We need a motorised rear axle for our next radio-controlled toy cars: two driven wheels, motor and gearing in one unit that bolts in. Several cars will share it, and we'll also sell it loose to hobbyists as the base of a two-wheeled robot. Plan on 100,000 a year from a contract factory. It's a cheap product, so cost matters a lot. It runs indoors and on dry pavement, with carpet fluff and grit but no water.

The car is fixed. It carries the unit on two 5 mm pivot pins, 42.3 mm ahead of the axle and level with it. They reach in 9.5 mm from cheeks 61 mm apart. Two spring struts put up to 1 kg on the unit. Their eyes are 5 mm in bore and 8.5 mm wide, centred 12.4 mm behind and 6 mm above the axle, 36.4 mm either side of centre. It swings about 10 degrees each way and must stay 6 mm off the floor throughout. Wheels are 65 mm on a 142.5 mm track, to match the front. Stay under 190 mm wide, and within 45 mm above and 55 mm behind the axle when level. Keep it under 250 g.

Power is 6 V from one 3 A motor driver. I want 0.18 N m at the axle for starts, about 3.6 W drawn when cruising, and at least 1.5 m/s. It should turn in half a metre without scrubbing its tyres. Kids will drive it into walls and hold the throttle, so a blocked motor has to protect itself, and it mustn't upset the radio. Bring out two wires with bare ends to solder to the board. Wheels and motor should come off with ordinary tools.

The designer's answer:

**1. What the wheels and the pivot really carry**

The struts push down 12.4 mm behind the axle, and the pivot lies 42.3 mm ahead of it. The wheels therefore carry more than the struts' load: 9.81 × 54.7 / 42.3 = 12.7 N. With the unit's own weight, that is about 7.3 N a wheel at rest. The pivot takes 2.9 N from this lever and another 0.203 / 0.0423 = 4.8 N from the drive torque at a start, which brings each wheel to 9.7 N.

**2. One motor and a differential**

Two motors would steer without a differential, but two of the size needed here draw 5.4 A when stalled, and the driver gives 3 A. A solid axle is cheaper, but in a half-metre turn the wheels' paths differ by 142.5 / 500, or 28.5%, and the tyres scrub. So one motor drives both wheels through a small bevel differential.

The motor is a flat-sided 280 type for 6 V. It turns at 9,800 rpm unloaded, gives 2.5 mN m at 0.6 A (3.6 W), and stalls at 14.7 mN m and 2.7 A.

**3. Seventeen to one, in two steps**

| | Needed | Given |
|---|---|---|
| Peak at the axle | 0.18 N m | 14.7 mN m × 17.06 × 0.81 = 0.203 N m |
| Cruising speed | 1.5 m/s | 8,130 rpm / 17.06 = 477 rpm, 1.62 m/s |

The 81% efficiency is an estimate. At 15:1 the peak would be 0.179 N m, just short, and the fuse's resistance would take a little more. At 17.06:1 the motor needs only 2.41 A for 0.18 N m, so the fuse and driver may add 6 / 2.41 − 6 / 2.7 = 0.27 Ω between them. A single step from a 9-tooth pinion of module 0.5 would need a 77 mm gear, larger than the wheel. Two steps fit: 9 to 45 teeth at module 0.5, then 17 to 58 at module 0.6. The final gear is only 35.5 mm over its tips. At stall its teeth carry 0.203 / 0.0174 = 12 N, or 12 / (4.5 × 0.6 × 0.35) = 13 MPa at the root; moulded gears take about 20.

The pinion is brass, turned and hobbed, because it is small and presses onto a 2 mm shaft. The counter gear is acetal and the final gear polyamide, so unlike plastics run together.

**4. The motor goes up and back**

Between the axle's drum and the pivot bar there are only 42.3 − 20.3 − 4.6 = 17.4 mm, less than the can's narrow side of 18.3 mm. The motor therefore lies across the unit, 26.5 mm behind the axle and 21.9 mm above it, where it also stays off the floor. The countershaft sits between the two.

The 45-tooth wheel lies outboard of the final gear and overlaps it from the side. This keeps the case short and lets the whole differential enter from the left.

**5. A case that splits across the axle**

Right and left shells meet at the centre plane. Each carries half of a drum, an axle cone, half of the arm and pivot bar, and one strut pin. Everything on them draws along the axle, so the shells need no slides; the housing does, for its vents. A cover closes the gears, and a housing closes the motor. All four are moulded in ABS with walls of 1.5 to 1.8 mm.

- The right shell holds both the motor's pilot and the countershaft's pin, so one moulding sets the first gear centre.
- The arm is a plate 49 mm wide and up to 3.2 mm thick, with a 7 mm spine at the seam. At its root the bending is 7.7 N × 22 mm = 169 N mm, or about 3 MPa at the spine's edges.
- Each strut pin carries 4.9 N, 11.4 mm from its hollow root. That gives about 3.5 MPa without counting its rib.
- A lip on the drum's seam and a wall round the vented motor pocket keep grit from the gears. The lip stops where the counter gear reaches through.

**6. Shafts and bearings without ball races**

Each 4 mm half shaft runs in the differential carrier and in an acetal bush at the cone's tip. The bush carries about 12 N over 4 × 8.5 mm, or 0.35 MPa, at 0.10 m/s. That makes 0.035 MPa m/s; plain acetal manages about 0.1, and ball races would only add cost.

The shafts are cold headed from bolt steel, rolled, drilled, hardened and zinc plated. The weakest section is the 1.55 mm cross hole: 9.7 N × 16 mm / 2.15 mm³ = 72 MPa at a start, before shocks, the notch and the nut's pull; fatigue with these is to be worked out.

The carrier's journals run in two more acetal bushes. They have 0.16 mm of play, because polyamide swells with moisture.

**7. Wheels that come off and don't slip**

A 1.5 mm cross pin drives each ABS rim, so the torque doesn't rely on friction. An M4 lock nut clamps the hub against that pin. The hub's bore reaches just past the tyre's middle plane, so the wheel load falls within it. Hollow natural-rubber tyres, moulded 3% under size at the bead, should grip the rims without glue; each must hold 0.102 / 0.0215 = 4.7 N at stall, to be tested.

**8. Heat, a blocked car and the radio**

A blocked car won't spin its tyres. The motor can push with only 0.203 / 0.0325 = 6.2 N, and the wheels of a fully laden car carry over 14 N. It stalls instead, so a small board on the motor's tags carries a resettable fuse that holds 1 A and trips at 1.8 A. The same board has two ferrite beads and three capacitors against brush noise.

When cruising, the motor turns about 1.5 W into heat. A clip of aluminium strip spreads it to four fins. Air enters low in the housing's rear and leaves through the roof.

Both leads are soldered through the board and tied to it, so a pull doesn't reach the joints. They leave by a notch that is open to the seam, which lets the housing slide over a wired motor.

**9. How 100,000 a year are made**

- **Injection moulded:** the case, rims, bushes and plastic gears. The volume pays for the tools.
- **Compression moulded:** the tyres, stripped warm from a mandrel.
- **Stamped and wrapped:** the heat sink.
- **Bought:** motor, steel pins, screws, washers, nuts, tie, leads, and two pieces of PVC tape on the roof.

**10. Order of assembly**

1. Solder and tie the leads to the board. Fit pinion, heat sink and board to the motor.
2. Press the side gears onto the half shafts. Close them in the carrier with the planets and cross pin.
3. Press the bushes into both shells. Slide in the counter gear and press its pin home.
4. Lower in the differential, grease it, add the left shell and drive five screws.
5. Pass the pinion through the motor's pilot hole, drive two M2 screws, and fit the gear cover.
6. Slide on the motor housing and drive its two screws.
7. Fit the strut-pin screws once the car's struts are on; for loose units, fit them at once.
8. Fit thrust washers, drive pins, wheels, washers and nuts. Run it both ways, then lay on the tape.

For service, a wheel needs one nut. The motor needs both wheels, the tape across the roof's seam, the housing, the gear cover and two M2 screws removed, because the tyres stand in the way of the housing and of two screws.

**11. Check against the brief**

| Target | Verdict |
|---|---|
| 0.18 N m for starts | Met on paper: 0.203, which leaves 0.27 Ω for the fuse and driver, but only until the fuse trips; to be tested |
| 1.5 m/s; 3.6 W | Speed met on paper, but to be tested, as 1.62 m/s leaves under a tenth for losses in the fuse and driver; power met: 6 V × 0.6 A = 3.6 W |
| 3 A driver | Met at stall: 2.7 A; missed if thrown into reverse at speed: (6 + 4.7) / 2.22 = 4.8 A, so the driver must limit it |
| 1 kg on the struts | Met for static stress: 3.5 MPa in the strut pins, where ABS bears about 10 for long; drops to be tested |
| Half-metre turn | Met by the differential |
| 65 mm wheels, 142.5 mm track | Met |
| Under 190 mm wide | Met: 172.5 mm |
| 45 mm above, 55 mm behind | Met: about 37 and 48 mm, loose leads aside |
| 6 mm off the floor | Met on unloaded tyres: 9 mm level, 7 mm at the worst end of the swing; their sag is to be measured, and over 1 mm the lower front screw boss must rise |
| Pivot pins and strut eyes | Met: bores 5.1 mm at the floor, 10 mm deep, in a 60.6 mm bar; pins 4.9 mm, 8.8 mm long |
| Under 250 g | Met by estimate, about 190 g; to be weighed |
| Blocked motor, radio noise, grit, fluff | To be tested |
| Bare wire ends | Met |
| Ordinary tools | Met: cross-head screwdriver, 7 mm nut driver |
| Low cost | Not costed; to be priced before release |
| Base of a two-wheeled robot | Missed: one motor drives it but can't steer it; the buyer has to choose, as asked below |

Some weak spots stay open:

- The fuse holds only 1 A, and less as the motor warms, so a long steep climb can trip it. Its hold on a warm motor must be worked out; under 0.6 A it can trip at cruising, and must be larger.
- With an open differential, one lifted wheel takes the drive from the other; does that matter to the buyer?
- One motor can't steer, so a robot built on the loose unit needs a steered wheel of its own. Does that suit the buyer's two-wheeled robot, or is steering by two motors worth a second driver and two more wires?
- The strut screws' 6 mm washer heads overlap a 5 mm eye by only 0.5 mm a side; if an eye slips off in tests, they need wider washers.
- The ABS hubs may creep under their nuts, which can be retightened; the nuts' torque is still to be set.

The model that follows has one motor. If the buyer wants two, the second motor, its gears and the room for them in the case are still to be worked out. The question about the robot holds up only the loose units.

design.py (build123d, millimetres) builds the pieces and their assembly, and ends with product, the parts list, where each made piece names the folder of its shop programs. Its other words: bodies: what moves as one, the first standing still; joins: how the copies of a body hold; joints: a tree, each at 0 in the pose drawn; flexible: thin and springy; couples: gears, screws, belts and cables; rolls: how it runs on the floor; cables: drawn only; order: each copy with the way it comes from, and how far; show: about six seconds of the product at work; along: threaded on before the wire is fixed; part_of: the larger machine; in_place: wound, tied or threaded where it sits; carries: the load of its use; yearly: how many are made in a year; spec: the ratings, loads, sizes and flows of such a product; drives: what moves each axis; tools: tool points with their payload. Part 1 of 2:

FILE: design.py
"""Rear drive axle of a toy car: one motor, two spur stages and a bevel differential in a moulded case.

The case's pieces share one frame: the origin lies on the axle in the central seam, x points to the rear, y up, z along the axle to the right.
"""
import functools
from math import acos, asin, atan2, copysign, cos, degrees, hypot, pi, radians, sin, sqrt, tan

from build123d import *


def polar(radius, angle, about=(0, 0)):
    return about[0] + radius * cos(radians(angle)), about[1] + radius * sin(radians(angle))


# Mouldings
WALL = 1.8
DRAFT = 0.75  # degrees
SLOPE = tan(radians(DRAFT))
BORE_DRAFT = 0.5  # degrees, on the polished pins of bores that guide
EDGE_R, CORNER_R = 1, 1.5
ROOT_R = 0.6  # inside corners
LEAD_IN = 0.3
GAP = 0.1  # between mouldings that lie side by side
FIT = 0.2  # on the diameter of a spigot or lip

# Spur gears
MODULE, FINAL_MODULE = 0.5, 0.6  # first and second stage
PRESSURE_ANGLE = 20
BACKLASH = 0.05  # off each tooth of the first stage; it grows with the module
PINION_TEETH, WHEEL_TEETH, COUNTER_TEETH, FINAL_TEETH = 9, 45, 17, 58
PINION_SHIFT = 0.3  # taken off the wheel, whose tips then clear the pinion's roots; the pinion still passes the motor's pilot
COUNTER_SHIFT = 0.4  # taken off the final gear, so the teeth engage to their full depth
RATIO = WHEEL_TEETH / PINION_TEETH * FINAL_TEETH / COUNTER_TEETH
PINION_Z, PINION_L, PINION_BORE = 14.8, 5.5, 2
COUNTER_Z = (8.65, 9.7, 15.2, 19.2, 22.95)  # thrust collar, small gear, wheel, hub, end
COUNTER_HUB_D, COUNTER_BORE = 4.6, 2.1
GEAR_WEB, GEAR_RIM = 1.6, 1.5
FINAL_W = 5
GATE_WELL_D, GATE_WELL_H = 2, 0.6  # each moulded gear is gated in a well, which keeps the stub under its thrust face

# Axes
AXLE = (0, 0)
COUNTER_ANGLE, MOTOR_ANGLE = 53, 17
COUNTER = polar(FINAL_MODULE * (COUNTER_TEETH + FINAL_TEETH) / 2, COUNTER_ANGLE)
MOTOR = polar(MODULE * (PINION_TEETH + WHEEL_TEETH) / 2, MOTOR_ANGLE, COUNTER)
PIVOT = (-42.3, 0)

# Shells
DRUM_R, DRUM_Z = 20.3, 25
LIP_W, LIP_H = 0.85, 1.2
SADDLE, SADDLE_R = (13, 18), 4
MIDDLE_Z = 8.5  # the cover's seam
PLATE_Z, MOTOR_PILOT_D = 6.4, 6.25  # the motor's seat
BULKHEAD_R = 15.4  # the wall round the motor's pocket, which shuts the gears off from the vents
FLANGE_T = 1.5
LOBE_R = 13.6
HEEL, HEEL_R = (30.5, -13.8), 4  # lower rear corner of the gear case
CONE_R, TIP_R, TIP_Z, CONE_BLEND_R = 9, 5.3, 50.5, 2.5
RIB_R, RIB_T, RIB_ANGLES = 14, 1.7, (90, 180, 270)
BRACE_R, BRACE_H = 8.5, 4.5  # ribs inside the drum, which tie the cone to its wall
SEAT_D, SEAT_Z = 13.2, 27.4  # for the carrier's bush
THROAT_Z, LEDGE = 43.5, 0.7  # where the bush's seat begins, and the steps in the cone
ARM_T, ARM_Z = 3.2, 24.7
SPINE_H, SPINE_Z = 7, 1.6
BAR_D, BAR_Z = 9.2, 30.3
BAR_BORE, BAR_BORE_L = 5.1, 10  # at the floor, alike at both ends, for the car's 5 mm pivot pins
COLLAR_D, COLLAR_Z = 13.2, 1.9
GUSSET_T, GUSSET_Z = 1.2, 5
STUD_AT, STUD_ANGLE = 13.8, 26  # the pins for the car's spring struts
STUD = polar(STUD_AT, STUD_ANGLE)
STUD_D, STUD_Z = 4.9, 40.8
STUD_FOOT_D, STUD_FOOT_Z, STUD_RIB_R = 5.6, 32, 18.8

# Screws and their bosses
CASE_SCREW, MOTOR_SCREW, LID_SCREW = (2.6, 10), (2.2, 9.5), (2.2, 8)  # diameter and length
BAR_SCREW = (2.2, 9.5)  # its head passes the pivot bar's bore
FACE_SCREW, FACE_SCREW_PITCH, FACE_SCREW_HEAD = (2, 4), 0.4, (4, 1.6)  # ISO 7045 M2, into the motor's front
STUD_SCREW, STUD_WASHER_D = (2.3, 8), 6
PILOT = 0.8  # of the screw's diameter
SCREW_PLAY = 0.2
HEAD_ROOM = 2  # counterbore over the screw's diameter
SCREW_SEAT = 3  # plastic under a head
BOSS_D, BOSS_Z = 6.2, 10.2
POCKET_D, POCKET_Z = 8.4, 7.3
TOP_BOSS = polar(23.5, 108)
CHIN_BOSS = polar(23.5, 235)
BACK_BOSS = (HEEL[0], -3)
CASE_SCREWS = (TOP_BOSS, CHIN_BOSS, HEEL, BACK_BOSS)
SEAM_SCREWS = [(centre, CASE_SCREW) for centre in CASE_SCREWS] + [(PIVOT, BAR_SCREW)]
SPIGOT_D, SPIGOT_H = 4, 1

# Gear cover
COVER_WALL = 1.5
NOSE_R = 9.2
EAR, EAR_R, EAR_Z = (42.2, 26.2), 5.4, 20.6
LOW_EAR = (HEEL[0], 6)
PIN_BOSS_D, PIN_BOSS_Z, PIN_RIB_R = 4.6, 29.3, 4.6
DOWEL_D, COUNTER_PIN_L, COUNTER_PIN_Z = 2, 24, 3.2
PIN_SEAT_D, PIN_GUIDE_D = 1.97, 2.05  # the pin is pressed home in the right shell, and the cover slips over its end
SHAFT_ROOM_D, SHAFT_ROOM_H = 4, 0.6  # for the end of the motor's shaft

# Motor housing
BARREL_R, BARREL_Z = 14.8, -34.8
ROOF_H, ROOF_Z, ROOF_END = 15, -36.8, 5.3  # height over the motor's axis; left and right end
ROD_R, ROD_PITCH = 3.1, 26.6
RODS = [(MOTOR[0] + side * ROD_PITCH / 2, MOTOR[1] + ROOF_H - ROD_R) for side in (1, -1)]
HAUNCH = (8.5, 6)  # where the roof's sides run into the barrel
STEP_Z, STEP = -22.5, 0.3  # round the barrel
SCORE_Z, SCORE_W, SCORE_DEPTH = -27, 1, 0.4  # across the roof
EAVE = 1.3  # the roof's rear edge stands out so far, up to the score
LOFT_W = 22.4  # room for the heat sink
VENTS, VENT_PITCH, VENT_W, VENT_DEPTH = 5, 5.5, 3, 3
END_VENT_Z, MID_VENT_Z, MID_VENT_W, FLUTE_DEPTH = -30.2, (-21.5, -1.5), 2.2, 0.7
MID_VENT_END = -14  # from here to the seam the flutes are blind, and the roof bears a thumb
INLET_Y, INLET_Z = (-7.5, -3, 1.5), (-31, -8)  # air comes in low at the rear and passes the can's flat
NOTCH_W, NOTCH_Z = 6.2, -29.3  # the leads' way out, open to the seam and hidden by the left shell
TONGUE_Z = -3  # the left shell shuts the notch's mouth

# Motor: 280 size with flats, 6 V. Its own frame lies on the can's front, with -x toward the countershaft
CAN_D, CAN_FLATS, CAN_L, END_CAP_L, CAN_SHEET = 24, 18.3, 30.5, 5, 0.25
MOTOR_BOSS, REAR_BOSS = (6.15, 1.6), (8.5, 2)  # diameter and height
MOTOR_EDGE_R = 0.8
MOTOR_SHAFT_D, MOTOR_SHAFT_L, MOTOR_L, MOTOR_BORE = 2, 16.5, 50, 2.04
MOTOR_KNURL_D, MOTOR_KNURL_Z = 2.03, (8.5, 14)  # as ordered from its maker
MOTOR_HOLE_PITCH, MOTOR_HOLE_L = 11.5, 3  # two tapped holes
MOTOR_HOLES = [(0, side * MOTOR_HOLE_PITCH / 2) for side in (1, -1)]
FACE_SCREWS = [polar(side * MOTOR_HOLE_PITCH / 2, MOTOR_ANGLE + 90, MOTOR) for side in (1, -1)]
TAG_W, TAG_T, TAG_L, TAG_FOOT = 2, 0.4, 3.5, (3, 1.2, 1.2)
TAGS = [((0, 8), 0), ((0, -8), 0), ((8.2, 0), 90)]  # place and turn of plus, minus and the can's earth tag
MOTOR_RPM, MOTOR_RATED, MOTOR_STALL, EFFICIENCY = 9800, 0.0025, 0.0147, 0.81

# Filter board, in the motor's frame: it sits on the tags' feet and round the rear boss
BOARD_D, BOARD_T, BOARD_X, BOARD_BORE = 22.4, 0.8, -1, 8.7
BOARD_Z = -CAN_L - TAG_FOOT[2]
TAG_HOLE = (2.5, 0.7)
LEAD_PADS, LEAD_HOLE_D = [(-5.9, side * 2.1) for side in (1, -1)], 1.75  # red, black
TIE_X, TIE_W, TIE_T, TIE_HEAD = -9.2, 2.5, 1, (5, 3.6, 4.7)
TIE_SLOT, TIE_SLOT_R = (2.9, 1.3), 0.5

# Heat sink, in the motor's frame: a C formed to the can, with a straight lip and four fins
SINK_T, SINK_PINCH = 0.5, 0.1
SINK_R = CAN_D / 2 - SINK_PINCH
SINK_START, SINK_WRAP, SINK_LIP, SINK_TOE = 50, 260, 5.5, 1.5  # it covers both round faces and leaves the rear flat bare
SINK_Z, SINK_L, SINK_BAND, SINK_HOLE_D = -0.5, 32, 14, 3
FIN_W, FIN_ANGLES = 3, (62, 88, 114)  # the fourth fin runs on from the lip; all lie between the roof's slots

# Differential
BEVEL_MODULE, SIDE_TEETH, PLANET_TEETH, BEVEL_SHIFT, BEVEL_FACE = 1, 16, 10, 0.25, 3
SIDE_FRONT, SIDE_BACK, SIDE_HUB_D, SIDE_BORE = 4.1, 6.5, 8, 4.22
PLANET_FRONT, PLANET_BACK, PLANET_BORE = 5.8, 9, 2.2
SIDE_WELL_D, PLANET_WELL_D = 6.4, 5.2  # the gates' wells, inside the thrust rings
CUP_R, CUP_WALL, CUP_Z = 11.3, 1.5, 9.2
THRUST_PLAY = 0.1  # behind each bevel gear
CARRIER_PLAY = 0.3  # at each end; swelling takes up to 0.2 of it
HUB_D, HUB_Z, SLEEVE_Z, SLEEVE_BORE = 7.6, 26.1, 17, 4.2
HUB_RIBS, HUB_RIB_R = 4, 9
HUB_BUSH_Z, HUB_BUSH_LIP_D, HUB_BUSH_AF = 20.2, 5, 12
HUB_PLAY = 0.16  # on the journal's diameter; swelling takes up to 0.06 of it
CROSS_PIN_L, PAD_D = 22, 5.4
LUG_AT, LUG_D = 13.5, 5.6

# Half shaft and bush
SHAFT_D, SHAFT_END = 4, 79
SHAFT_HEAD_D, SHAFT_HEAD_T = 6, 1.2
KNURL_D, KNURL_Z = 4.3, 8.6  # the knurl's mean diameter: its crests stand 0.1 a side higher
THREAD_D, THREAD_PITCH = 4, 0.7
SHANK_Z, NECK_L = 69.5, 0.9  # the shank runs out into the thread's blank by a cone of 15 degrees a side
THREAD_Z = SHANK_Z + NECK_L + THREAD_PITCH
DRIVE_PIN_D, DRIVE_PIN_L, DRIVE_PIN_Z, DRIVE_HOLE_D = 1.5, 10, 55.2, 1.55  # drives the wheel, and the nut clamps the hub against it
BUSH_FLANGE_D, BUSH_FLANGE_T, BUSH_FLARE = 12, 2.5, 0.4
BUSH_SEAT_D, BUSH_AF, BUSH_L, BUSH_BORE = 7, 6.2, 6, 4.15
BUSH_PRESS = 0.06  # only centres a bush: flats key it, and the wheel or the carrier shuts it in
WASHER = (4.3, 9, 0.8)  # ISO 7089 M4
NUT_AF, NUT_HEX, NUT_H = 7, 3.2, 5  # ISO 10511 M4

# Wheel, about its middle plane
TRACK = 142.5
TYRE_D, TYRE_W, TYRE_CROWN, SHOULDER_R = 65, 30, 0.6, 4.2
TYRE_WALL, BEAD_W = 2.8, 3.4
BEAD_STRETCH = 0.7  # on the radius: the bead is moulded 3 % under its seat
GROOVES, GROOVE_PITCH, GROOVE_W, GROOVE_DEPTH = 4, 5.8, 0.8, 0.7
KERB_ANGLE, KERB_R = 55, 0.3  # a fine rib round each sidewall, so far down the shoulder
RIM_D, RIM_W, RIM_LIP_T, RIM_BORE = 46.2, 28.6, 1.3, 39.6
BEAD_D, RIDGE_H = 43, 0.7
WHEEL_HUB_D, WHEEL_HUB_END = 12.4, 53.4
WHEEL_HUB_BORE, WHEEL_SLEEVE_D, WHEEL_SLEEVE_Z = 9.5, 6.6, 54
WHEEL_BORE, WHEEL_LAND = 4.1, 9  # straight for so far from the nut's seat
NUT_SEAT, NUT_FLOOR, NUT_ROOM_D, NUT_BOSS_D = 72, 2.5, 11, 14.2  # the seat lies beyond the tyre's middle
PIN_SLOT_W, PIN_SLOT_L, PIN_WEB_W = 1.56, 10.3, 4
SPOKES, SPOKE_W, DISC_Z, SPOKE_WINDOW_R = 5, 6, 9, (8.5, 17.5)
SPOKE_RIB_T, SPOKE_RIB_Z = 1.4, -6

# Tape on the roof: corners as (x, z)
TAPE_T = 0.15
TAPE_STRIP = [(8, -18.2), (8, -3.2), (25, -3.2), (45, 0), (48.4, -3.6), (48, -14), (25, -18.2)]
TAPE_PATCH = [(39, -31.5), (41.7, -26.5), (41.7, 4), (32.3, 7.7), (27.4, 8.5), (20.1, -1.5), (23.5, -3.3), (27, -11), (25.1, -18.3), (28.7, -23.3)]

# Leads: points as (x, y, z)
LEAD_D, STRAND_D = 2.8, 1.5
LEAD_Z = PLATE_Z + BOARD_Z - BOARD_T - LEAD_D / 2
STRAIGHT_X = (-8, -12, -14.8)  # in the motor's frame: the leads run side by side through tie and notch
RED_WAY = [(7.6, 19.4, -27), (3.8, 24.8, -23.6), (0, 29.5, -21), (1.5, 35.5, -23), (9.2, 39.6, -24), (20.8, 40, -23.9), (30, 40.5, -21.7), (37.3, 41, -19)]
RED_END = (45, 42.5, -19.9)
BLACK_WAY = [(7.6, 16.8, -30.6), (3.4, 22.4, -36), (-3.3, 25.5, -32.8), (-4, 30, -27.6), (-2.5, 33.5, -24.6)]
BLACK_END = (-0.3, 38, -18.5)

TILT = degrees(asin((TYRE_D / 2 - HEEL_R) / hypot(*HEEL)) + atan2(HEEL[1], HEEL[0]))
CASE = Pos(0, 0, TYRE_D / 2) * Rot(-TILT, 0, 0) * Plane.YZ.location
UP = (Align.CENTER, Align.CENTER, Align.MIN)
DOWN = (Align.CENTER, Align.CENTER, Align.MAX)


def belt_line(*circles):
    """The face inside a belt laid counter-clockwise round circles, each (centre, radius)."""
    pairs = list(zip(circles, circles[1:] + circles[:1]))
    normals = [degrees(atan2(b[1] - a[1], b[0] - a[0]) - acos((ra - rb) / hypot(b[0] - a[0], b[1] - a[1]))) for (a, ra), (b, rb) in pairs]
    edges = []
    for ((a, ra), (b, rb)), before, normal in zip(pairs, normals[-1:] + normals[:-1], normals):
        middle = before + (normal - before) % 360 / 2
        edges.append(Edge.make_three_point_arc(*(polar(ra, angle, a) for angle in (before, middle, normal))))
        edges.append(Edge.make_line(polar(ra, normal, a), polar(rb, normal, b)))
    return Face(Wire(edges))


def drafted(start, end, *circles, edge=0):
    """A prism on the belt line of the circles, from z = start, narrowing by the draft to z = end, where its edge may be rounded."""
    height = abs(end - start)
    if len(circles) == 1:
        (centre, radius), = circles
        solid = Solid.make_cone(radius, radius - SLOPE * height, height, Plane(origin=centre))
    else:
        solid = Solid.extrude_taper(belt_line(*circles), (0, 0, height), DRAFT)
    if edge:
        solid = solid.fillet(edge, solid.faces().sort_by(Axis.Z)[-1].edges())
    return (solid if end > start else solid.mirror(Plane.XY)).translate((0, 0, start))


def socket(floor, mouth, *circles):
    """A drafted hollow that has the circles' size at its floor."""
    return drafted(mouth, floor, *((centre, radius + SLOPE * abs(mouth - floor)) for centre, radius in circles))


def flats(start, end, across):
    """What two drafted flats take off a round seat on the axle; they lie so far apart at z = start."""
    slab = drafted(start, end, *(((side * across, 0), across / 2) for side in (1, -1)))
    return rod(start, end, AXLE, 2 * across) - slab


def rod(start, end, centre, diameter):
    return Solid.make_cylinder(diameter / 2, abs(end - start), Plane(origin=(*centre, min(start, end))))


def turned(*points):
    """The solid of revolution about z of a polygon of (radius, z)."""
    return Solid.revolve(Face(Wire.make_polygon([(r, 0, z) for r, z in points])), 360, Axis.Z)


def lead_in(centre, diameter, mouth, way):
    """The chamfer at a bore's mouth; the bore runs from there along z (way 1) or against it (-1)."""
    return turned((0, 0), (diameter / 2 + LEAD_IN, 0), (diameter / 2 - LEAD_IN, 2 * way * LEAD_IN), (0, 2 * way * LEAD_IN)).translate((*centre, mouth))


def guide_bore(centre, diameter, floor, mouth):
    """A bore that has its diameter at z = floor and the least draft, with a lead-in at its mouth."""
    r, lead = diameter / 2 + tan(radians(BORE_DRAFT)) * (abs(mouth - floor) - LEAD_IN), copysign(LEAD_IN, floor - mouth)
    return turned((0, floor), (diameter / 2, floor), (r, mouth + lead), (r + LEAD_IN, mouth), (0, mouth)).translate((*centre, 0))


def spigot(centre, face, way=1):
    """A hollow peg round a screw, which locates the next moulding."""
    height = way * SPIGOT_H
    return turned((0, 0), (SPIGOT_D / 2, 0), (SPIGOT_D / 2 - GAP, height), (0, height)).translate((*centre, face))


def spigot_seat(centre, face):
    return rod(face, face + SPIGOT_H + GAP, centre, SPIGOT_D + FIT)


def pilot_hole(centre, screw, mouth, depth):
    """A blind hole for a tapping screw, with a lead-in; the depth's sign gives its way along z."""
    r, lead = PILOT * screw[0] / 2 + SLOPE * screw[1] / 3, LEAD_IN * depth / abs(depth)
    return turned((0, 0), (r + LEAD_IN, 0), (r, lead), (r - SLOPE * abs(depth), depth), (0, depth)).translate((*centre, mouth))


def screw_hole(centre, screw, start, mouth):
    """A clearance hole from z = start, counterbored beyond the head's seat up to z = mouth."""
    seat = start + SCREW_SEAT
    return rod(start, seat, centre, screw[0] + SCREW_PLAY).fuse(socket(seat, mouth, (centre, HEAD_ROOM * screw[0] / 2)))


def fin(angle, thickness, start, *edge, about=AXLE):
    """A drafted radial rib from z = start, whose free edge runs through (radius, z) points."""
    reach, end = max(r for r, _ in edge), edge[-1][1]
    blade = drafted(start, end, (AXLE, thickness / 2), (polar(reach + thickness, angle), thickness / 2))
    return (blade & turned((0, start), (edge[0][0], start), *edge, (0, end))).translate((*about, 0))


def half_tooth(radius, teeth, module, shift=0.0):
    """Half the angle that an involute tooth takes at that radius, in degrees."""
    pitch, pressure = teeth * module / 2, radians(PRESSURE_ANGLE)
    here = acos(min(pitch * cos(pressure) / radius, 1))
    thickness = module * (pi / 2 + 2 * shift * tan(pressure)) - BACKLASH * module / MODULE
    return degrees(thickness / (2 * pitch) + tan(pressure) - pressure - tan(here) + here)


def tooth_flank(teeth, module, shift=0.0):
    """A flank from root to tip as (radius, half angle); it is radial under the base circle."""
    pitch = teeth * module / 2
    root, tip = pitch + (shift - 1.25) * module, pitch + (shift + 1) * module
    start = max(root, pitch * cos(radians(PRESSURE_ANGLE)))
    radii = [root] * (start > root) + [start, (start + tip) / 2, tip]
    return [(r, half_tooth(r, teeth, module, shift)) for r in radii]


def toothed(teeth, flank):
    """A gear's outline, with a tooth on +x."""
    edges, pitch = [], 360 / teeth
    (root, foot), (tip, _) = flank[0], flank[-1]
    for k in range(teeth):
        rise, fall = ([polar(r, k * pitch + side * angle) for r, angle in flank] for side in (-1, 1))
        for points in (rise, fall):
            edges += [Edge.make_line(*points[:2])] * (len(points) > 3) + [Edge.make_three_point_arc(*points[-3:])]
        edges.append(Edge.make_three_point_arc(rise[-1], polar(tip, k * pitch), fall[-1]))
        edges.append(Edge.make_three_point_arc(fall[0], polar(root, (k + 0.5) * pitch), polar(root, (k + 1) * pitch - foot)))
    return Wire(edges)


def spur(teeth, module, shift, z):
    return Face(toothed(teeth, tooth_flank(teeth, module, shift))).translate((0, 0, z))


def back_cone(teeth, mates, addendum):
    """(radius, z) on a bevel gear's back cone, so far outside its pitch circle; the apex is the origin."""
    cone = atan2(teeth, mates)
    return teeth * BEVEL_MODULE / 2 + addendum * cos(cone), mates * BEVEL_MODULE / 2 - addendum * sin(cone)


def bevel(teeth, mates, shift, front, back):
    """A straight bevel gear between the planes z = front and z = back."""
    cone = atan2(teeth, mates)
    virtual = teeth / cos(cone)
    heel = [(*back_cone(teeth, mates, r - virtual * BEVEL_MODULE / 2), angle / cos(cone)) for r, angle in tooth_flank(virtual, BEVEL_MODULE, shift)]
    sections = [toothed(teeth, [(r * z / h, angle) for r, h, angle in heel]).translate((0, 0, z)) for z in (front / 2, back + 1)]
    toe = 1 - BEVEL_FACE / (hypot(teeth, mates) * BEVEL_MODULE / 2)
    r, h = back_cone(teeth, mates, 1.5 * BEVEL_MODULE)
    blank = turned((0, front), (toe * r - (front - toe * h) / tan(cone), front), (toe * r, toe * h), (r, h), (r - (back - h) / tan(cone), back), (0, back))
    return Solid.make_loft(sections, ruled=True) & blank


def gear_box(inset=0.0):
    """The square-backed lower part of the gear case."""
    return [(centre, HEEL_R - inset) for centre in ((0, HEEL[1]), HEEL, (HEEL[0], MOTOR[1]))]


def roof(grow=0.0):
    haunches = [(MOTOR[0] + side * HAUNCH[0], MOTOR[1] + HAUNCH[1]) for side in (-1, 1)]
    return [(centre, ROD_R + grow) for centre in RODS + haunches]


def eave():
    x, y = RODS[0]
    return [((x, y), ROD_R - 2 * GAP), ((x + EAVE + 1, y), ROD_R - 1)]


def loft_line(width):
    """The square room between the motor's axis and the roof."""
    half, top = width / 2 - EDGE_R, ROOF_H - WALL - EDGE_R
    return [((MOTOR[0] + x, MOTOR[1] + y), EDGE_R) for x, y in ((half, top), (-half, top), (-half, 0), (half, 0))]


def vent_places():
    return [MOTOR[0] + (k - (VENTS - 1) / 2) * VENT_PITCH for k in range(VENTS)]


def roof_slot(x, width, start, end, depth):
    """A slot with round ends, sunk into the roof from above."""
    plane = Plane(origin=(x, MOTOR[1] + ROOF_H - depth, 0), x_dir=(0, 0, 1), z_dir=(0, 1, 0))
    return Solid.extrude(plane * belt_line(((start + width / 2, 0), width / 2), ((end - width / 2, 0), width / 2)), (0, depth + 1, 0))


@functools.cache
def shell_limbs():
    """What both shells carry: half of the arm and the pivot bar, an axle cone and a spring pin."""
    root, foot = DRUM_Z - CORNER_R, CONE_R + CONE_BLEND_R
    with BuildPart() as limbs:
        with BuildSketch(Plane.XZ) as cone:
            Polygon((0, root), (foot, root), (foot, DRUM_Z), (CONE_R, DRUM_Z), (TIP_R, TIP_Z), (0, TIP_Z), align=None)
            fillet(cone.vertices().sort_by_distance((CONE_R, DRUM_Z))[0], CONE_BLEND_R)
        revolve(axis=Axis.Z)
        add(drafted(0, ARM_Z, (PIVOT, ARM_T / 2), (AXLE, ARM_T / 2), edge=EDGE_R / 2))
        add(drafted(0, SPINE_Z, (PIVOT, SPINE_H / 2), (AXLE, SPINE_H / 2), edge=EDGE_R / 2))
        add(drafted(0, BAR_Z, (PIVOT, BAR_D / 2), edge=EDGE_R / 2))
        add(drafted(0, COLLAR_Z, (PIVOT, COLLAR_D / 2), edge=EDGE_R / 2))
        for angle in (90, 270):
            add(fin(angle, GUSSET_T, 0, (COLLAR_D / 2 - EDGE_R / 3, COLLAR_Z), (BAR_D / 2 - EDGE_R / 3, GUSSET_Z), about=PIVOT))
        for angle in RIB_ANGLES:
            add(fin(angle, RIB_T, root, (RIB_R, DRUM_Z), (TIP_R - LEAD_IN, TIP_Z - EDGE_R)))
        add(drafted(root, STUD_FOOT_Z, (STUD, STUD_FOOT_D / 2)))
        add(drafted(STUD_FOOT_Z, STUD_Z, (STUD, STUD_D / 2)))
        add(fin(STUD_ANGLE, RIB_T, root, (STUD_RIB_R, DRUM_Z), (STUD_AT + STUD_D / 2, STUD_FOOT_Z - GAP)))
        add(pilot_hole(STUD, STUD_SCREW, STUD_Z, -STUD_SCREW[1] - 1), mode=Mode.SUBTRACT)
        add(guide_bore(PIVOT, BAR_BORE, BAR_Z - BAR_BORE_L, BAR_Z), mode=Mode.SUBTRACT)
    return limbs.part


def axle_way():
    """The hollow of a cone, with a keyed seat for a bush at each end."""
    seat, bush, floor = SEAT_D / 2, BUSH_SEAT_D / 2, DRUM_Z - WALL
    bore = turned((0, floor - 1), (seat + LEAD_IN, floor - 1), (seat + LEAD_IN, floor), (seat, floor + LEAD_IN), (seat - SLOPE * (SEAT_Z - floor), SEAT_Z), (seat - LEDGE, SEAT_Z),
                  (bush + LEDGE, THROAT_Z), (bush - SLOPE * (TIP_Z - THROAT_Z), THROAT_Z), (bush, TIP_Z - LEAD_IN), (bush + LEAD_IN, TIP_Z), (0, TIP_Z))
    return bore - flats(floor, SEAT_Z, HUB_BUSH_AF + FIT) - flats(TIP_Z, THROAT_Z, BUSH_AF + FIT)


def braces():
    floor = DRUM_Z - WALL
    return [drafted(floor + GAP, floor - BRACE_H, *((polar(r, angle), GUSSET_T / 2) for r in (BRACE_R, DRUM_R - WALL))) for angle in RIB_ANGLES]


def stud_core():
    """Cores a spring pin's foot out from inside the drum."""
    return drafted(DRUM_Z - WALL - 1, STUD_FOOT_Z - WALL, (STUD, STUD_FOOT_D / 2 - COVER_WALL))


def gear_window():
    """Where the counter gear reaches through the drum's wall."""
    return drafted(0, DRUM_Z - WALL, (COUNTER, LOBE_R - COVER_WALL + GAP)) & drafted(0, DRUM_Z, (AXLE, DRUM_R + GAP))


def motor_pocket():
    """The motor's room under its plate."""
    with BuildPart() as room:
        add(drafted(0, PLATE_Z, (MOTOR, BARREL_R - WALL)))
        add(drafted(0, ROOF_END - WALL, *loft_line(ROD_PITCH - POCKET_D + WALL)))
        add(socket(0, PLATE_Z, (COUNTER, PIN_BOSS_D / 2)), mode=Mode.SUBTRACT)
    return room.part


def middle_room():
    """The hollow under the motor plate, between the drum, the bulkhead and the outer wall."""
    with BuildPart() as room:
        add(drafted(0, PLATE_Z, *gear_box(WALL)))
        add(drafted(0, PLATE_Z, (COUNTER, LOBE_R - WALL)))
        add(socket(0, PLATE_Z, (AXLE, DRUM_R - GAP)), mode=Mode.SUBTRACT)
        add(socket(0, PLATE_Z, (MOTOR, BULKHEAD_R)), mode=Mode.SUBTRACT)
        add(socket(0, PLATE_Z, *roof(BULKHEAD_R - BARREL_R)), mode=Mode.SUBTRACT)
        for centre, diameter in ((HEEL, POCKET_D), (BACK_BOSS, POCKET_D), (LOW_EAR, BOSS_D), (COUNTER, BOSS_D)):
            add(socket(0, PLATE_Z, (centre, diameter / 2)), mode=Mode.SUBTRACT)
    return room.part


def lead_notch(end, less=0.0):
    """Runs from the seam along the barrel's front, toward the countershaft from the motor's axis."""
    ends = [(polar(r, MOTOR_ANGLE + 180, MOTOR), NOTCH_W / 2 - SLOPE * NOTCH_Z - less) for r in (CAN_FLATS / 2, BARREL_R + GAP)]
    return drafted(0, end, *ends, edge=LEAD_D / 2)


def make_right_shell():
    with BuildPart() as shell:
        add(drafted(0, DRUM_Z, (AXLE, DRUM_R), edge=CORNER_R))
        add(shell_limbs())
        # Middle section: gear lobe, motor pocket, the roof's end, screw pockets
        add(drafted(0, MIDDLE_Z, *gear_box()))
        add(drafted(0, MIDDLE_Z, (COUNTER, LOBE_R)))
        add(drafted(0, MIDDLE_Z, (MOTOR, BARREL_R)))
        add(drafted(0, MIDDLE_Z, (EAR, BOSS_D / 2)))
        add([drafted(0, ROOF_END, *roof(), edge=LEAD_IN), drafted(0, ROOF_END - LEAD_IN, *eave())])
        for centre in (TOP_BOSS, CHIN_BOSS):
            add(drafted(0, POCKET_Z, (centre, POCKET_D / 2), (AXLE, POCKET_D / 2), edge=EDGE_R / 2))
        for x in vent_places()[1:-1]:
            add(roof_slot(x, MID_VENT_W, -MID_VENT_W, 2 * MIDDLE_Z, FLUTE_DEPTH), mode=Mode.SUBTRACT)
        # Hollows
        add(drafted(0, DRUM_Z - WALL, (AXLE, DRUM_R - WALL), edge=ROOT_R), mode=Mode.SUBTRACT)
        add([axle_way(), stud_core(), motor_pocket(), middle_room(), gear_window()], mode=Mode.SUBTRACT)
        add(braces())
        add(rod(0, LIP_H + GAP, AXLE, 2 * (DRUM_R - WALL + LIP_W) + FIT), mode=Mode.SUBTRACT)
        # The motor's pilot and screw holes, and the counter pin's seat: one moulding holds both centres
        add([rod(PLATE_Z, MIDDLE_Z, MOTOR, MOTOR_PILOT_D), lead_in(MOTOR, MOTOR_PILOT_D, PLATE_Z, 1)], mode=Mode.SUBTRACT)
        add([rod(PLATE_Z, MIDDLE_Z, centre, FACE_SCREW[0] + SCREW_PLAY) for centre in FACE_SCREWS], mode=Mode.SUBTRACT)
        add([rod(COUNTER_PIN_Z, MIDDLE_Z, COUNTER, PIN_SEAT_D), lead_in(COUNTER, PIN_SEAT_D, MIDDLE_Z, -1)], mode=Mode.SUBTRACT)
        # Screw holes
        for centre, screw in SEAM_SCREWS:
            add([screw_hole(centre, screw, 0, BAR_Z - BAR_BORE_L if centre == PIVOT else MIDDLE_Z), spigot_seat(centre, 0)], mode=Mode.SUBTRACT)
        for centre in RODS:
            add([screw_hole(centre, MOTOR_SCREW, 0, ROOF_END), spigot_seat(centre, 0)], mode=Mode.SUBTRACT)
        for centre in (EAR, LOW_EAR):
            add(spigot(centre, MIDDLE_Z))
            add(pilot_hole(centre, CASE_SCREW, MIDDLE_Z + SPIGOT_H, -MIDDLE_Z - SPIGOT_H), mode=Mode.SUBTRACT)
    return shell.part


def left_room():
    inside = drafted(0, WALL - DRUM_Z, (AXLE, DRUM_R - WALL), (SADDLE, SADDLE_R - WALL), edge=ROOT_R)
    return inside - socket(0, -DRUM_Z, (MOTOR, BARREL_R + GAP + WALL))


def make_left_shell():
    with BuildPart() as shell:
        add(drafted(0, -DRUM_Z, (AXLE, DRUM_R), (SADDLE, SADDLE_R), edge=CORNER_R))
        add(shell_limbs().mirror(Plane.XY))
        # The flange closes the right shell's middle section
        add(drafted(0, -FLANGE_T, *gear_box(), edge=EDGE_R / 2))
        add(drafted(0, -FLANGE_T, (COUNTER, LOBE_R), edge=EDGE_R / 2))
        for centre in (TOP_BOSS, CHIN_BOSS):
            add(drafted(0, -BOSS_Z, (centre, BOSS_D / 2), (AXLE, BOSS_D / 2), edge=EDGE_R / 2))
        for centre in (HEEL, BACK_BOSS):
            add(drafted(0, -BOSS_Z, (centre, BOSS_D / 2), edge=EDGE_R / 2))
        add(socket(0, -DRUM_Z, (MOTOR, BARREL_R + GAP)), mode=Mode.SUBTRACT)
        add(socket(0, -2 * FLANGE_T, *roof(GAP)), mode=Mode.SUBTRACT)
        # The tongue in the motor housing's notch
        add(lead_notch(TONGUE_Z, GAP) - socket(0, TONGUE_Z, (MOTOR, BARREL_R - WALL)))
        # Hollows
        add([left_room(), axle_way().mirror(Plane.XY), stud_core().mirror(Plane.XY)], mode=Mode.SUBTRACT)
        add([brace.mirror(Plane.XY) for brace in braces()])
        add(socket(-BOSS_Z, BAR_BORE_L - BAR_Z, (PIVOT, BAR_SCREW[0])), mode=Mode.SUBTRACT)
        for centre, screw in SEAM_SCREWS:
            add(spigot(centre, 0))
            add(pilot_hole(centre, screw, SPIGOT_H, WALL - BOSS_Z - SPIGOT_H), mode=Mode.SUBTRACT)
        # The lip enters the right drum, except at the gear window
        with BuildSketch():
            Circle(DRUM_R - WALL + LIP_W)
            Circle(DRUM_R - WALL, mode=Mode.SUBTRACT)
            with Locations(COUNTER):
                Circle(LOBE_R + 2 * WALL, mode=Mode.SUBTRACT)
        extrude(amount=LIP_H)
    return shell.part


def cover_lobes(inset=0.0):
    flush = SLOPE * MIDDLE_Z
    return [(COUNTER, LOBE_R - flush - inset), (MOTOR, NOSE_R - inset)]


def drum_relief():
    return drafted(0, DRUM_Z, (AXLE, DRUM_R + GAP))


def make_gear_cover():
    with BuildPart() as cover:
        add(drafted(MIDDLE_Z, DRUM_Z, *cover_lobes(), edge=CORNER_R))
        add(drafted(MIDDLE_Z, EAR_Z, (EAR, EAR_R), (MOTOR, EAR_R), edge=EDGE_R / 2))
        add(drafted(MIDDLE_Z, MIDDLE_Z + SCREW_SEAT, (LOW_EAR, HEEL_R - GAP), (MOTOR, HEEL_R - GAP)))
        add(drafted(DRUM_Z, PIN_BOSS_Z, (COUNTER, PIN_BOSS_D / 2), edge=EDGE_R / 2))
        for turn in (-90, 0, 90):
            add(fin(COUNTER_ANGLE + turn, GUSSET_T, DRUM_Z - GAP, (PIN_RIB_R, DRUM_Z), (PIN_BOSS_D / 2 - GAP * 2, PIN_BOSS_Z - EDGE_R), about=COUNTER))
        # Hollows
        add(drafted(MIDDLE_Z, DRUM_Z - WALL, *cover_lobes(COVER_WALL), edge=ROOT_R), mode=Mode.SUBTRACT)
        add(drum_relief(), mode=Mode.SUBTRACT)
        add(rod(MIDDLE_Z, COUNTER_PIN_Z + COUNTER_PIN_L + LEAD_IN, COUNTER, PIN_GUIDE_D), mode=Mode.SUBTRACT)
        add(lead_in(COUNTER, PIN_GUIDE_D, DRUM_Z - WALL, 1), mode=Mode.SUBTRACT)
        add(drafted(DRUM_Z - WALL, DRUM_Z - WALL + SHAFT_ROOM_H, (MOTOR, SHAFT_ROOM_D / 2)), mode=Mode.SUBTRACT)
        for centre in (EAR, LOW_EAR):
            add([rod(MIDDLE_Z, MIDDLE_Z + SCREW_SEAT, centre, CASE_SCREW[0] + SCREW_PLAY), spigot_seat(centre, MIDDLE_Z)], mode=Mode.SUBTRACT)
        pocket = drafted(EAR_Z, MIDDLE_Z + SCREW_SEAT, (EAR, EAR_R - WALL), (MOTOR, EAR_R - WALL), edge=ROOT_R)
        add(pocket - drafted(MIDDLE_Z, DRUM_Z, *cover_lobes()), mode=Mode.SUBTRACT)
    return cover.part


def housing_room():
    floor = BARREL_Z + WALL
    return drafted(0, floor, (MOTOR, BARREL_R - WALL), edge=ROOT_R).fuse(drafted(0, floor, *loft_line(LOFT_W), edge=ROOT_R / 2))


def roof_vents():
    """Five slots in the roof's end, and five flutes along it, of which the middle three open at their left ends."""
    places = vent_places()
    ends = [roof_slot(x, VENT_W, ROOF_Z - VENT_W, END_VENT_Z, VENT_DEPTH) for x in places]
    flutes = [roof_slot(x, MID_VENT_W, *MID_VENT_Z, FLUTE_DEPTH) for x in places]
    return ends + flutes + [roof_slot(x, MID_VENT_W, MID_VENT_Z[0], MID_VENT_END, VENT_DEPTH) for x in places[1:-1]]


def air_inlets():
    """Three slots with round ends through the barrel's rear."""
    ends = [((INLET_Z[0] + MID_VENT_W / 2, 0), MID_VENT_W / 2), ((INLET_Z[1] - MID_VENT_W / 2, 0), MID_VENT_W / 2)]
    planes = [Plane(origin=(MOTOR[0], MOTOR[1] + y, 0), x_dir=(0, 0, 1), z_dir=(1, 0, 0)) for y in INLET_Y]
    return [Solid.extrude(plane * belt_line(*ends), (BARREL_R + 1, 0, 0)) for plane in planes]


def make_motor_housing():
    stepped = STEP - SLOPE * STEP_Z
    with BuildPart() as housing:
        add(drafted(0, STEP_Z, (MOTOR, BARREL_R)))
        add(drafted(0, ROOF_Z, *roof(), edge=EDGE_R / 2))
        add(drafted(0, SCORE_Z, *eave(), edge=EDGE_R / 2))
        add(drafted(STEP_Z, BARREL_Z, (MOTOR, BARREL_R - stepped), edge=EDGE_R))
        add(housing_room(), mode=Mode.SUBTRACT)
        for opening in (*roof_vents(), *air_inlets(), lead_notch(NOTCH_Z)):
            add(opening, mode=Mode.SUBTRACT)
        with Locations((MOTOR[0], MOTOR[1] + ROOF_H + SLOPE * SCORE_Z, SCORE_Z)):
            Box(2 * ROD_PITCH, 2 * SCORE_DEPTH, SCORE_W, mode=Mode.SUBTRACT)
        for centre in RODS:
            add(spigot(centre, 0))
            add(pilot_hole(centre, MOTOR_SCREW, SPIGOT_H, -MOTOR_SCREW[1]), mode=Mode.SUBTRACT)
    return housing.part


def make_bush():
    bore, body = BUSH_BORE / 2, (BUSH_SEAT_D + BUSH_PRESS) / 2
    with BuildPart() as bush:
        with BuildSketch(Plane.XZ) as profile:
            Polygon((bore, -BUSH_L), (body - SLOPE * BUSH_L, -BUSH_L), (body, 0), (BUSH_FLANGE_D / 2 - BUSH_FLARE, 0), (BUSH_FLANGE_D / 2, BUSH_FLANGE_T), (bore, BUSH_FLANGE_T), align=None)
            chamfer(profile.vertices().group_by(Axis.Y)[0], LEAD_IN)
        revolve(axis=Axis.Z)
        add(flats(0, -BUSH_L, BUSH_AF), mode=Mode.SUBTRACT)
    return bush.part


def make_carrier_bush():
    # Carries a journal of the carrier, whose draft its bore shares, and its lip takes the thrust
    floor, lip = DRUM_Z - WALL, HUB_Z + CARRIER_PLAY
    outside = (SEAT_D + BUSH_PRESS) / 2 + SLOPE * (floor - HUB_BUSH_Z)
    bore = (HUB_D + HUB_PLAY) / 2 + SLOPE * (HUB_Z - HUB_BUSH_Z)
    with BuildPart() as bush:
        add(drafted(HUB_BUSH_Z, SEAT_Z, (AXLE, outside), edge=LEAD_IN))
        add([drafted(HUB_BUSH_Z, lip, (AXLE, bore)), lead_in(AXLE, 2 * bore, HUB_BUSH_Z, 1)], mode=Mode.SUBTRACT)
        add([rod(lip, SEAT_Z, AXLE, HUB_BUSH_LIP_D), flats(HUB_BUSH_Z, SEAT_Z, HUB_BUSH_AF + GAP)], mode=Mode.SUBTRACT)
    return bush.part


def make_pinion():
    with BuildPart() as pinion:
        extrude(spur(PINION_TEETH, MODULE, PINION_SHIFT, 0), PINION_L, dir=(0, 0, 1))
        Cylinder(PINION_BORE / 2, PINION_L, align=UP, mode=Mode.SUBTRACT)
        add(lead_in(AXLE, PINION_BORE, 0, 1), mode=Mode.SUBTRACT)
    return pinion.part


def rim_inside(teeth, module):
    return (teeth / 2 - 1.25) * module - GEAR_RIM


def on_ring(outside, bore):
    """A gate's place, half way across a hub's end."""
    return (outside + bore) / 4, 0


def make_counter_gear():
    collar, small, wheel, hub, end = COUNTER_Z
    with BuildPart() as gear:
        extrude(spur(COUNTER_TEETH, FINAL_MODULE, COUNTER_SHIFT, small), wheel - small, dir=(0, 0, 1))
        extrude(spur(WHEEL_TEETH, MODULE, -PINION_SHIFT, wheel), hub - wheel, dir=(0, 0, 1))
        add(drafted(hub, wheel + GEAR_WEB, (AXLE, rim_inside(WHEEL_TEETH, MODULE)), edge=ROOT_R), mode=Mode.SUBTRACT)
        add(socket(end, wheel, (AXLE, COUNTER_HUB_D / 2)))
        add(rod(collar, small, AXLE, COUNTER_HUB_D))
        add(rod(collar, end, AXLE, COUNTER_BORE), mode=Mode.SUBTRACT)
        add(drafted(collar, collar + GATE_WELL_H, (on_ring(COUNTER_HUB_D, COUNTER_BORE), GATE_WELL_D / 2)), mode=Mode.SUBTRACT)
        chamfer(gear.edges().group_by(Axis.Z)[-1].sort_by(SortBy.RADIUS)[0], LEAD_IN)
    return gear.part


def carrier_room():
    """The bevel gears' room in half of the carrier, with a flat behind each planet."""
    flat, wide = PLANET_BACK + THRUST_PLAY - EDGE_R, CUP_R
    between = drafted(0, CUP_Z, *(((x, y), EDGE_R) for x, y in ((flat, wide), (-flat, wide), (-flat, -wide), (flat, -wide))))
    return drafted(0, CUP_Z, (AXLE, CUP_R - CUP_WALL), edge=ROOT_R) & between


def carrier_hub():
    """The ribbed journal that runs in a carrier bush. Its end is relieved round the half shaft."""
    floor = CUP_Z + GEAR_WEB
    with BuildPart() as hub:
        add(turned((0, floor), (HUB_D / 2 + SLOPE * (HUB_Z - floor), floor), (HUB_D / 2, HUB_Z - LEAD_IN), (HUB_D / 2 - LEAD_IN, HUB_Z), (0, HUB_Z)))
        for k in range(HUB_RIBS):
            add(fin(360 * (k + 0.5) / HUB_RIBS, GUSSET_T, floor - GAP, (HUB_RIB_R, floor), (HUB_D / 2, SLEEVE_Z)))
        add(socket(SLEEVE_Z, HUB_Z, (AXLE, SLEEVE_BORE / 2 + GAP)), mode=Mode.SUBTRACT)
    return hub.part


def carrier_bores():
    """The half shaft's bore and the cross pin's seat."""
    bore = SLEEVE_BORE / 2
    seat = Solid.make_cylinder(DOWEL_D / 2, CROSS_PIN_L + 2 * GAP, Plane.YZ.offset(-CROSS_PIN_L / 2 - GAP))
    return [turned((0, CUP_Z), (bore + LEAD_IN, CUP_Z), (bore, CUP_Z + LEAD_IN), (bore, SLEEVE_Z), (0, SLEEVE_Z)), seat]


def cup_outlines():
    """The cup, and the pads at the cross pin's ends."""
    return [[(AXLE, CUP_R)], [((side * (CROSS_PIN_L / 2 - 1), 0), PAD_D / 2) for side in (1, -1)]]


def lug_line():
    return [((0, side * LUG_AT), LUG_D / 2) for side in (1, -1)]


def make_carrier():
    with BuildPart() as carrier:
        extrude(spur(FINAL_TEETH, FINAL_MODULE, -COUNTER_SHIFT, CUP_Z), FINAL_W, dir=(0, 0, 1))
        add(drafted(CUP_Z + FINAL_W, CUP_Z + GEAR_WEB, (AXLE, rim_inside(FINAL_TEETH, FINAL_MODULE)), edge=ROOT_R), mode=Mode.SUBTRACT)
        for outline in cup_outlines() + [lug_line()]:
            add(socket(0, CUP_Z, *outline))
        add(carrier_hub())
        add([carrier_room(), *carrier_bores()], mode=Mode.SUBTRACT)
        add(drafted(HUB_Z, HUB_Z - GATE_WELL_H, (on_ring(HUB_D, SLEEVE_BORE), GATE_WELL_D / 2)), mode=Mode.SUBTRACT)
        for centre, _ in lug_line():
            add(spigot(centre, 0, -1))
            add(pilot_hole(centre, LID_SCREW, -SPIGOT_H, CUP_Z + SPIGOT_H), mode=Mode.SUBTRACT)
    return carrier.part


def make_carrier_lid():
    with BuildPart() as lid:
        for outline in cup_outlines():
            add(drafted(0, CUP_Z + GEAR_WEB, *outline, edge=EDGE_R))
        add(drafted(0, SCREW_SEAT, *lug_line()))
        add(carrier_hub())
        add([carrier_room(), *carrier_bores()], mode=Mode.SUBTRACT)
        for centre, _ in lug_line():
            add([rod(0, SCREW_SEAT, centre, LID_SCREW[0] + SCREW_PLAY), spigot_seat(centre, 0)], mode=Mode.SUBTRACT)
    return lid.part


def make_side_gear():
    end = CUP_Z - THRUST_PLAY
    with BuildPart() as gear:
        add(bevel(SIDE_TEETH, PLANET_TEETH, -BEVEL_SHIFT, SIDE_FRONT, SIDE_BACK))
        add(drafted(SIDE_BACK, end, (AXLE, SIDE_HUB_D / 2)))
        add([rod(0, end, AXLE, SIDE_BORE), lead_in(AXLE, SIDE_BORE, SIDE_FRONT, 1)], mode=Mode.SUBTRACT)
        add(drafted(end, end - GATE_WELL_H, (AXLE, SIDE_WELL_D / 2)), mode=Mode.SUBTRACT)
    return gear.part


def make_planet():
    back = PLANET_BACK - THRUST_PLAY
    with BuildPart() as gear:
        add(bevel(PLANET_TEETH, SIDE_TEETH, BEVEL_SHIFT, PLANET_FRONT, back))
        add([rod(0, back, AXLE, PLANET_BORE), lead_in(AXLE, PLANET_BORE, PLANET_FRONT, 1)], mode=Mode.SUBTRACT)
        add(drafted(back, back - GATE_WELL_H, (AXLE, PLANET_WELL_D / 2)), mode=Mode.SUBTRACT)
    return gear.part


def shaft_profile(rolled=True):
    """The half shaft as (radius, z), from its head to its end, with or without its rolled thread."""
    head, blank = SIDE_FRONT - SHAFT_HEAD_T, (THREAD_D - 0.65 * THREAD_PITCH) / 2
    tip = THREAD_D / 2 if rolled else blank
    run_out = [(blank, THREAD_Z), (tip, THREAD_Z + GAP)] if rolled else []
    return [(0, head), (SHAFT_HEAD_D / 2, head), (SHAFT_HEAD_D / 2, SIDE_FRONT), (KNURL_D / 2, SIDE_FRONT), (KNURL_D / 2, KNURL_Z), (SHAFT_D / 2, KNURL_Z + LEAD_IN),
            (SHAFT_D / 2, SHANK_Z), (blank, SHANK_Z + NECK_L), *run_out, (tip, SHAFT_END - LEAD_IN), (tip - LEAD_IN, SHAFT_END), (0, SHAFT_END)]


def make_half_shaft():
    with BuildPart() as shaft:
        with BuildSketch(Plane.XZ):
            Polygon(*shaft_profile(), align=None)
        revolve(axis=Axis.Z)
        with Locations(Plane.XZ.shift_origin((0, 0, DRIVE_PIN_Z))):
            Hole(DRIVE_HOLE_D / 2)
    return shaft.part


def hub_line(length, width):
    """Two circles whose belt line lies across the wheel's hub, along the drive pin."""
    return [((0, side * length / 2), width / 2) for side in (1, -1)]


def make_rim():
    half, bead, bore, middle = RIM_W / 2, BEAD_D / 2, RIM_BORE / 2, TRACK / 2
    flange, ridge, face = half - RIM_LIP_T, half - RIM_LIP_T - BEAD_W - GAP, DISC_Z + WALL
    with BuildPart() as rim:
        # Barrel with two lips and two bead ridges
        with BuildSketch(Plane.XZ) as barrel:
            side = [(bead, ridge - 2 * RIDGE_H), (bead + RIDGE_H, ridge - RIDGE_H), (bead + RIDGE_H, ridge), (bead, ridge), (bead, flange), (RIM_D / 2, flange), (RIM_D / 2, half), (0, half)]
            Polygon(*[(r, -z) for r, z in reversed(side)], *side, align=None)
            fillet(barrel.vertices().group_by(Axis.X)[-1].filter_by(lambda v: abs(v.Y) > flange + GAP), EDGE_R / 2)
        revolve(axis=Axis.Z)
        add([drafted(-half, DISC_Z, (AXLE, bore)), drafted(half, face, (AXLE, bore))], mode=Mode.SUBTRACT)
        # Spokes, and the ribs behind them
        with BuildSketch(Plane.XY.offset(DISC_Z)) as windows:
            Circle(SPOKE_WINDOW_R[1])
            Circle(SPOKE_WINDOW_R[0], mode=Mode.SUBTRACT)
            with PolarLocations(bore / 2, SPOKES):
                Rectangle(bore, SPOKE_W, mode=Mode.SUBTRACT)
            fillet(windows.vertices(), EDGE_R)
        extrude(amount=WALL, mode=Mode.SUBTRACT)
        for k in range(SPOKES):
            add(drafted(DISC_Z, SPOKE_RIB_Z, (polar(WHEEL_HUB_D / 2 - 1, 360 * k / SPOKES), SPOKE_RIB_T / 2), (polar(bore + GAP, 360 * k / SPOKES), SPOKE_RIB_T / 2)))
        # Hub: a sleeve in a tube, and the nut's pocket outside
        end, sleeve, seat, pin = (z - middle for z in (WHEEL_HUB_END, WHEEL_SLEEVE_Z, NUT_SEAT, DRIVE_PIN_Z))
        floor = seat - NUT_FLOOR
        add([socket(end, floor, (AXLE, WHEEL_HUB_D / 2)), socket(floor, DISC_Z, (AXLE, NUT_BOSS_D / 2))])
        add([socket(seat, face, (AXLE, NUT_ROOM_D / 2)), socket(floor, end, (AXLE, WHEEL_HUB_BORE / 2))], mode=Mode.SUBTRACT)
        add(socket(sleeve, floor, (AXLE, WHEEL_SLEEVE_D / 2)))
        add(socket(sleeve, floor, *hub_line(WHEEL_HUB_D, PIN_WEB_W)) & rod(sleeve, floor, AXLE, WHEEL_HUB_D - 1))
        add([rod(seat - WHEEL_LAND, seat, AXLE, WHEEL_BORE), guide_bore(AXLE, WHEEL_BORE, seat - WHEEL_LAND, sleeve)], mode=Mode.SUBTRACT)
        # The drive pin lies in a round-bottomed slot in the web, whose ends keep it in
        with BuildSketch(Plane.XZ):
            with Locations((0, pin + (DRIVE_PIN_D - PIN_SLOT_W) / 2)):
                Circle(PIN_SLOT_W / 2)
                Polygon((-PIN_SLOT_W / 2, 0), (-PIN_SLOT_W / 2 - GAP, end - pin - GAP), (PIN_SLOT_W / 2 + GAP, end - pin - GAP), (PIN_SLOT_W / 2, 0), align=None)
        extrude(amount=PIN_SLOT_L / 2, both=True, mode=Mode.SUBTRACT)
    return rim.part

def make_tyre():
    tread, half, bead, lip = TYRE_D / 2, TYRE_W / 2, BEAD_D / 2 - BEAD_STRETCH, RIM_D / 2 + GAP
    heel, edge, belly = RIM_W / 2 - RIM_LIP_T, tread - TYRE_CROWN, tread - TYRE_CROWN - SHOULDER_R
    with BuildPart() as tyre:
        with BuildSketch(Plane.XZ):
            with BuildLine():
                for inset, foot in ((0, heel), (TYRE_WALL, heel - BEAD_W)):
                    ThreePointArc((edge - inset, SHOULDER_R - half), (tread - inset, 0), (edge - inset, half - SHOULDER_R))
                    for s in (1, -1):
                        RadiusArc((edge - inset, s * (half - SHOULDER_R)), (belly, s * (half - inset)), -s * (SHOULDER_R - inset))
                        wall_end = (lip + inset / 2, s * (RIM_W / 2 - 1.2 * inset))
                        TangentArc((belly, s * (half - inset)), wall_end, tangent=(-1, 0))
                        Polyline(wall_end, (lip, s * foot), (bead, s * foot))
                for s in (1, -1):
                    Line((bead, s * heel), (bead, s * (heel - BEAD_W)))
            make_face()
            with Locations((tread, 0)), GridLocations(0, GROOVE_PITCH, 1, GROOVES):
                SlotOverall(2 * GROOVE_DEPTH + TYRE_CROWN, GROOVE_W, mode=Mode.SUBTRACT)
            with Locations(*(polar(SHOULDER_R - GAP, s * KERB_ANGLE, (belly, s * (half - SHOULDER_R))) for s in (1, -1))):
                Circle(KERB_R)
        revolve(axis=Axis.Z)
    return tyre.part


def sink_arc(start, wrap):
    """A part of the heat sink's section that follows the can."""
    outside, inside = ([polar(r, start + k * wrap / 2) for k in range(3)] for r in (SINK_R + SINK_T, SINK_R))
    return Face(Wire([Edge.make_three_point_arc(*outside), Edge.make_line(outside[2], inside[2]), Edge.make_three_point_arc(*inside[::-1]), Edge.make_line(inside[0], outside[0])]))


def sink_lip(angle, start, end):
    """A straight part of the heat sink's section, on the tangent at that angle."""
    corners = [(SINK_R, start), (SINK_R + SINK_T, start), (SINK_R + SINK_T, end), (SINK_R, end)]
    return Face(Wire.make_polygon(corners)).rotate(Axis.Z, angle)


def make_heat_sink():
    """Its origin lies on the motor's axis, at the band's right end. It is sprung onto the can over thermal paste."""
    fin_wrap = degrees(FIN_W / SINK_R)
    with BuildPart() as sink:
        extrude([sink_lip(SINK_START, -SINK_LIP, 0), sink_arc(SINK_START, SINK_WRAP), sink_lip(SINK_START + SINK_WRAP, 0, SINK_TOE)], SINK_BAND, dir=(0, 0, -1))
        extrude([sink_arc(angle - fin_wrap / 2, fin_wrap) for angle in FIN_ANGLES] + [sink_lip(SINK_START, -SINK_LIP, FIN_W - SINK_LIP)], SINK_L, dir=(0, 0, -1))
        with Locations((-SINK_R, 0, -SINK_BAND / 2)):
            Cylinder(SINK_HOLE_D / 2, 4 * SINK_T, rotation=(0, 90, 0), mode=Mode.SUBTRACT)
    return sink.part


def make_motor():
    """The can's front lies on z = 0 and its flats face along x; the solder tags stand on the end cap."""
    with BuildPart() as motor:
        for start, length, less in ((0, CAN_L - END_CAP_L, 0), (END_CAP_L - CAN_L, END_CAP_L, 2 * CAN_SHEET)):
            with BuildSketch(Plane.XY.offset(start)):
                Circle((CAN_D - less) / 2)
                Rectangle(CAN_FLATS - less, CAN_D + 1, mode=Mode.INTERSECT)
            extrude(amount=-length)
        fillet(motor.faces().sort_by(Axis.Z)[-1].edges(), MOTOR_EDGE_R)
        add([rod(0, MOTOR_BOSS[1], AXLE, MOTOR_BOSS[0]), rod(-CAN_L, -CAN_L - REAR_BOSS[1], AXLE, REAR_BOSS[0])])
        add(rod(-CAN_L - REAR_BOSS[1], MOTOR_BOSS[1], AXLE, MOTOR_BORE), mode=Mode.SUBTRACT)
        with Locations(*MOTOR_HOLES):
            Cylinder(FACE_SCREW[0] / 2, MOTOR_HOLE_L, align=DOWN, mode=Mode.SUBTRACT)
        with Locations(*(Location((*centre, -CAN_L), turn) for centre, turn in TAGS)):
            Box(*TAG_FOOT, align=DOWN)
            Box(TAG_W, TAG_T, TAG_L, align=DOWN)
    return motor.part


def make_motor_shaft():
    with BuildPart() as shaft:
        add(rod(MOTOR_SHAFT_L - MOTOR_L, MOTOR_SHAFT_L, AXLE, MOTOR_SHAFT_D))
        chamfer(shaft.edges().group_by(Axis.Z)[-1], MOTOR_SHAFT_D / 10)
        add(rod(*MOTOR_KNURL_Z, AXLE, MOTOR_KNURL_D))
    return shaft.part


def tie_slots():
    return [(TIE_X, side * (LEAD_D + TIE_SLOT[1] / 2)) for side in (1, -1)]


def make_filter_board():
    """Carries the resettable fuse, two ferrite beads and three capacitors; both leads are soldered through it."""
    with BuildPart() as board:
        with BuildSketch():
            with Locations((BOARD_X, 0)):
                Circle(BOARD_D / 2)
            Circle(BOARD_BORE / 2, mode=Mode.SUBTRACT)
            with Locations(*LEAD_PADS):
                Circle(LEAD_HOLE_D / 2, mode=Mode.SUBTRACT)
            with Locations(*(Location(centre, turn) for centre, turn in TAGS)):
                SlotOverall(*TAG_HOLE, mode=Mode.SUBTRACT)
            with Locations(*tie_slots()):
                RectangleRounded(*TIE_SLOT, TIE_SLOT_R, mode=Mode.SUBTRACT)
        extrude(amount=BOARD_T)
    return board.part


def make_lead_tie():
    """Drawn through the board and round both leads, which run along z, so that no pull, push or twist reaches the solder."""
    with BuildPart() as tie:
        with BuildSketch():
            for grow, mode in ((TIE_T, Mode.ADD), (0, Mode.SUBTRACT)):
                with BuildSketch(mode=mode) as loop:
                    with Locations((0, -grow)):
                        Rectangle(2 * (LEAD_D + grow), BOARD_T + LEAD_D + 2 * grow, align=(Align.CENTER, Align.MIN))
                    fillet(loop.vertices().group_by(Axis.Y)[-1], LEAD_D / 2 + grow)
        extrude(amount=TIE_W / 2, both=True)
        with Locations((0, BOARD_T + LEAD_D, 0)):
            Box(*TIE_HEAD, align=(Align.CENTER, Align.MIN, Align.CENTER))
    return tie.part


def tapping_screw(d, length, washer=0):
    """A pan head with a cross recess, on a pointed shank; it may have a washer formed under it."""
    head, high = 1.9 * d, 0.83 * d if not washer else 0.65 * d
    with BuildPart() as screw:
        Cylinder((head if not washer else 1.8 * d) / 2, high, align=UP)
        fillet(screw.edges().group_by(Axis.Z)[-1], high / 2)
        if washer:
            Cylinder(washer / 2, high / 3, align=UP)
        add(turned((0, 0), (d / 2, 0), (d / 2, 0.8 * d - length), (0.1 * d, -length), (0, -length)))
        with Locations((0, 0, high)), PolarLocations(0, 2, angular_range=180):
            Box(d, 0.22 * d, 0.55 * high, align=DOWN, mode=Mode.SUBTRACT)
    return screw.part


def make_case_screw():
    return tapping_screw(*CASE_SCREW)


def make_motor_screw():
    return tapping_screw(*MOTOR_SCREW)


def make_bar_screw():
    return tapping_screw(*BAR_SCREW)


def make_face_screw():
    (d, length), (head, high) = FACE_SCREW, FACE_SCREW_HEAD
    with BuildPart() as screw:
        Cylinder(head / 2, high, align=UP)
        fillet(screw.edges().group_by(Axis.Z)[-1], high / 2)
        Cylinder(d / 2, length, align=DOWN)
        chamfer(screw.edges().group_by(Axis.Z)[0], 0.6 * FACE_SCREW_PITCH)
        with Locations((0, 0, high)), PolarLocations(0, 2, angular_range=180):
            Box(d, 0.22 * d, 0.55 * high, align=DOWN, mode=Mode.SUBTRACT)
    return screw.part


def make_lid_screw():
    return tapping_screw(*LID_SCREW)


def make_spring_pin_screw():
    return tapping_screw(*STUD_SCREW, STUD_WASHER_D)


def dowel(diameter, length):
    with BuildPart() as pin:
        Cylinder(diameter / 2, length, align=UP)
        chamfer(pin.edges().filter_by(GeomType.CIRCLE), diameter / 10)
    return pin.part


def make_counter_pin():
    return dowel(DOWEL_D, COUNTER_PIN_L)


def make_cross_pin():
    return dowel(DOWEL_D, CROSS_PIN_L)


def make_drive_pin():
    return dowel(DRIVE_PIN_D, DRIVE_PIN_L)
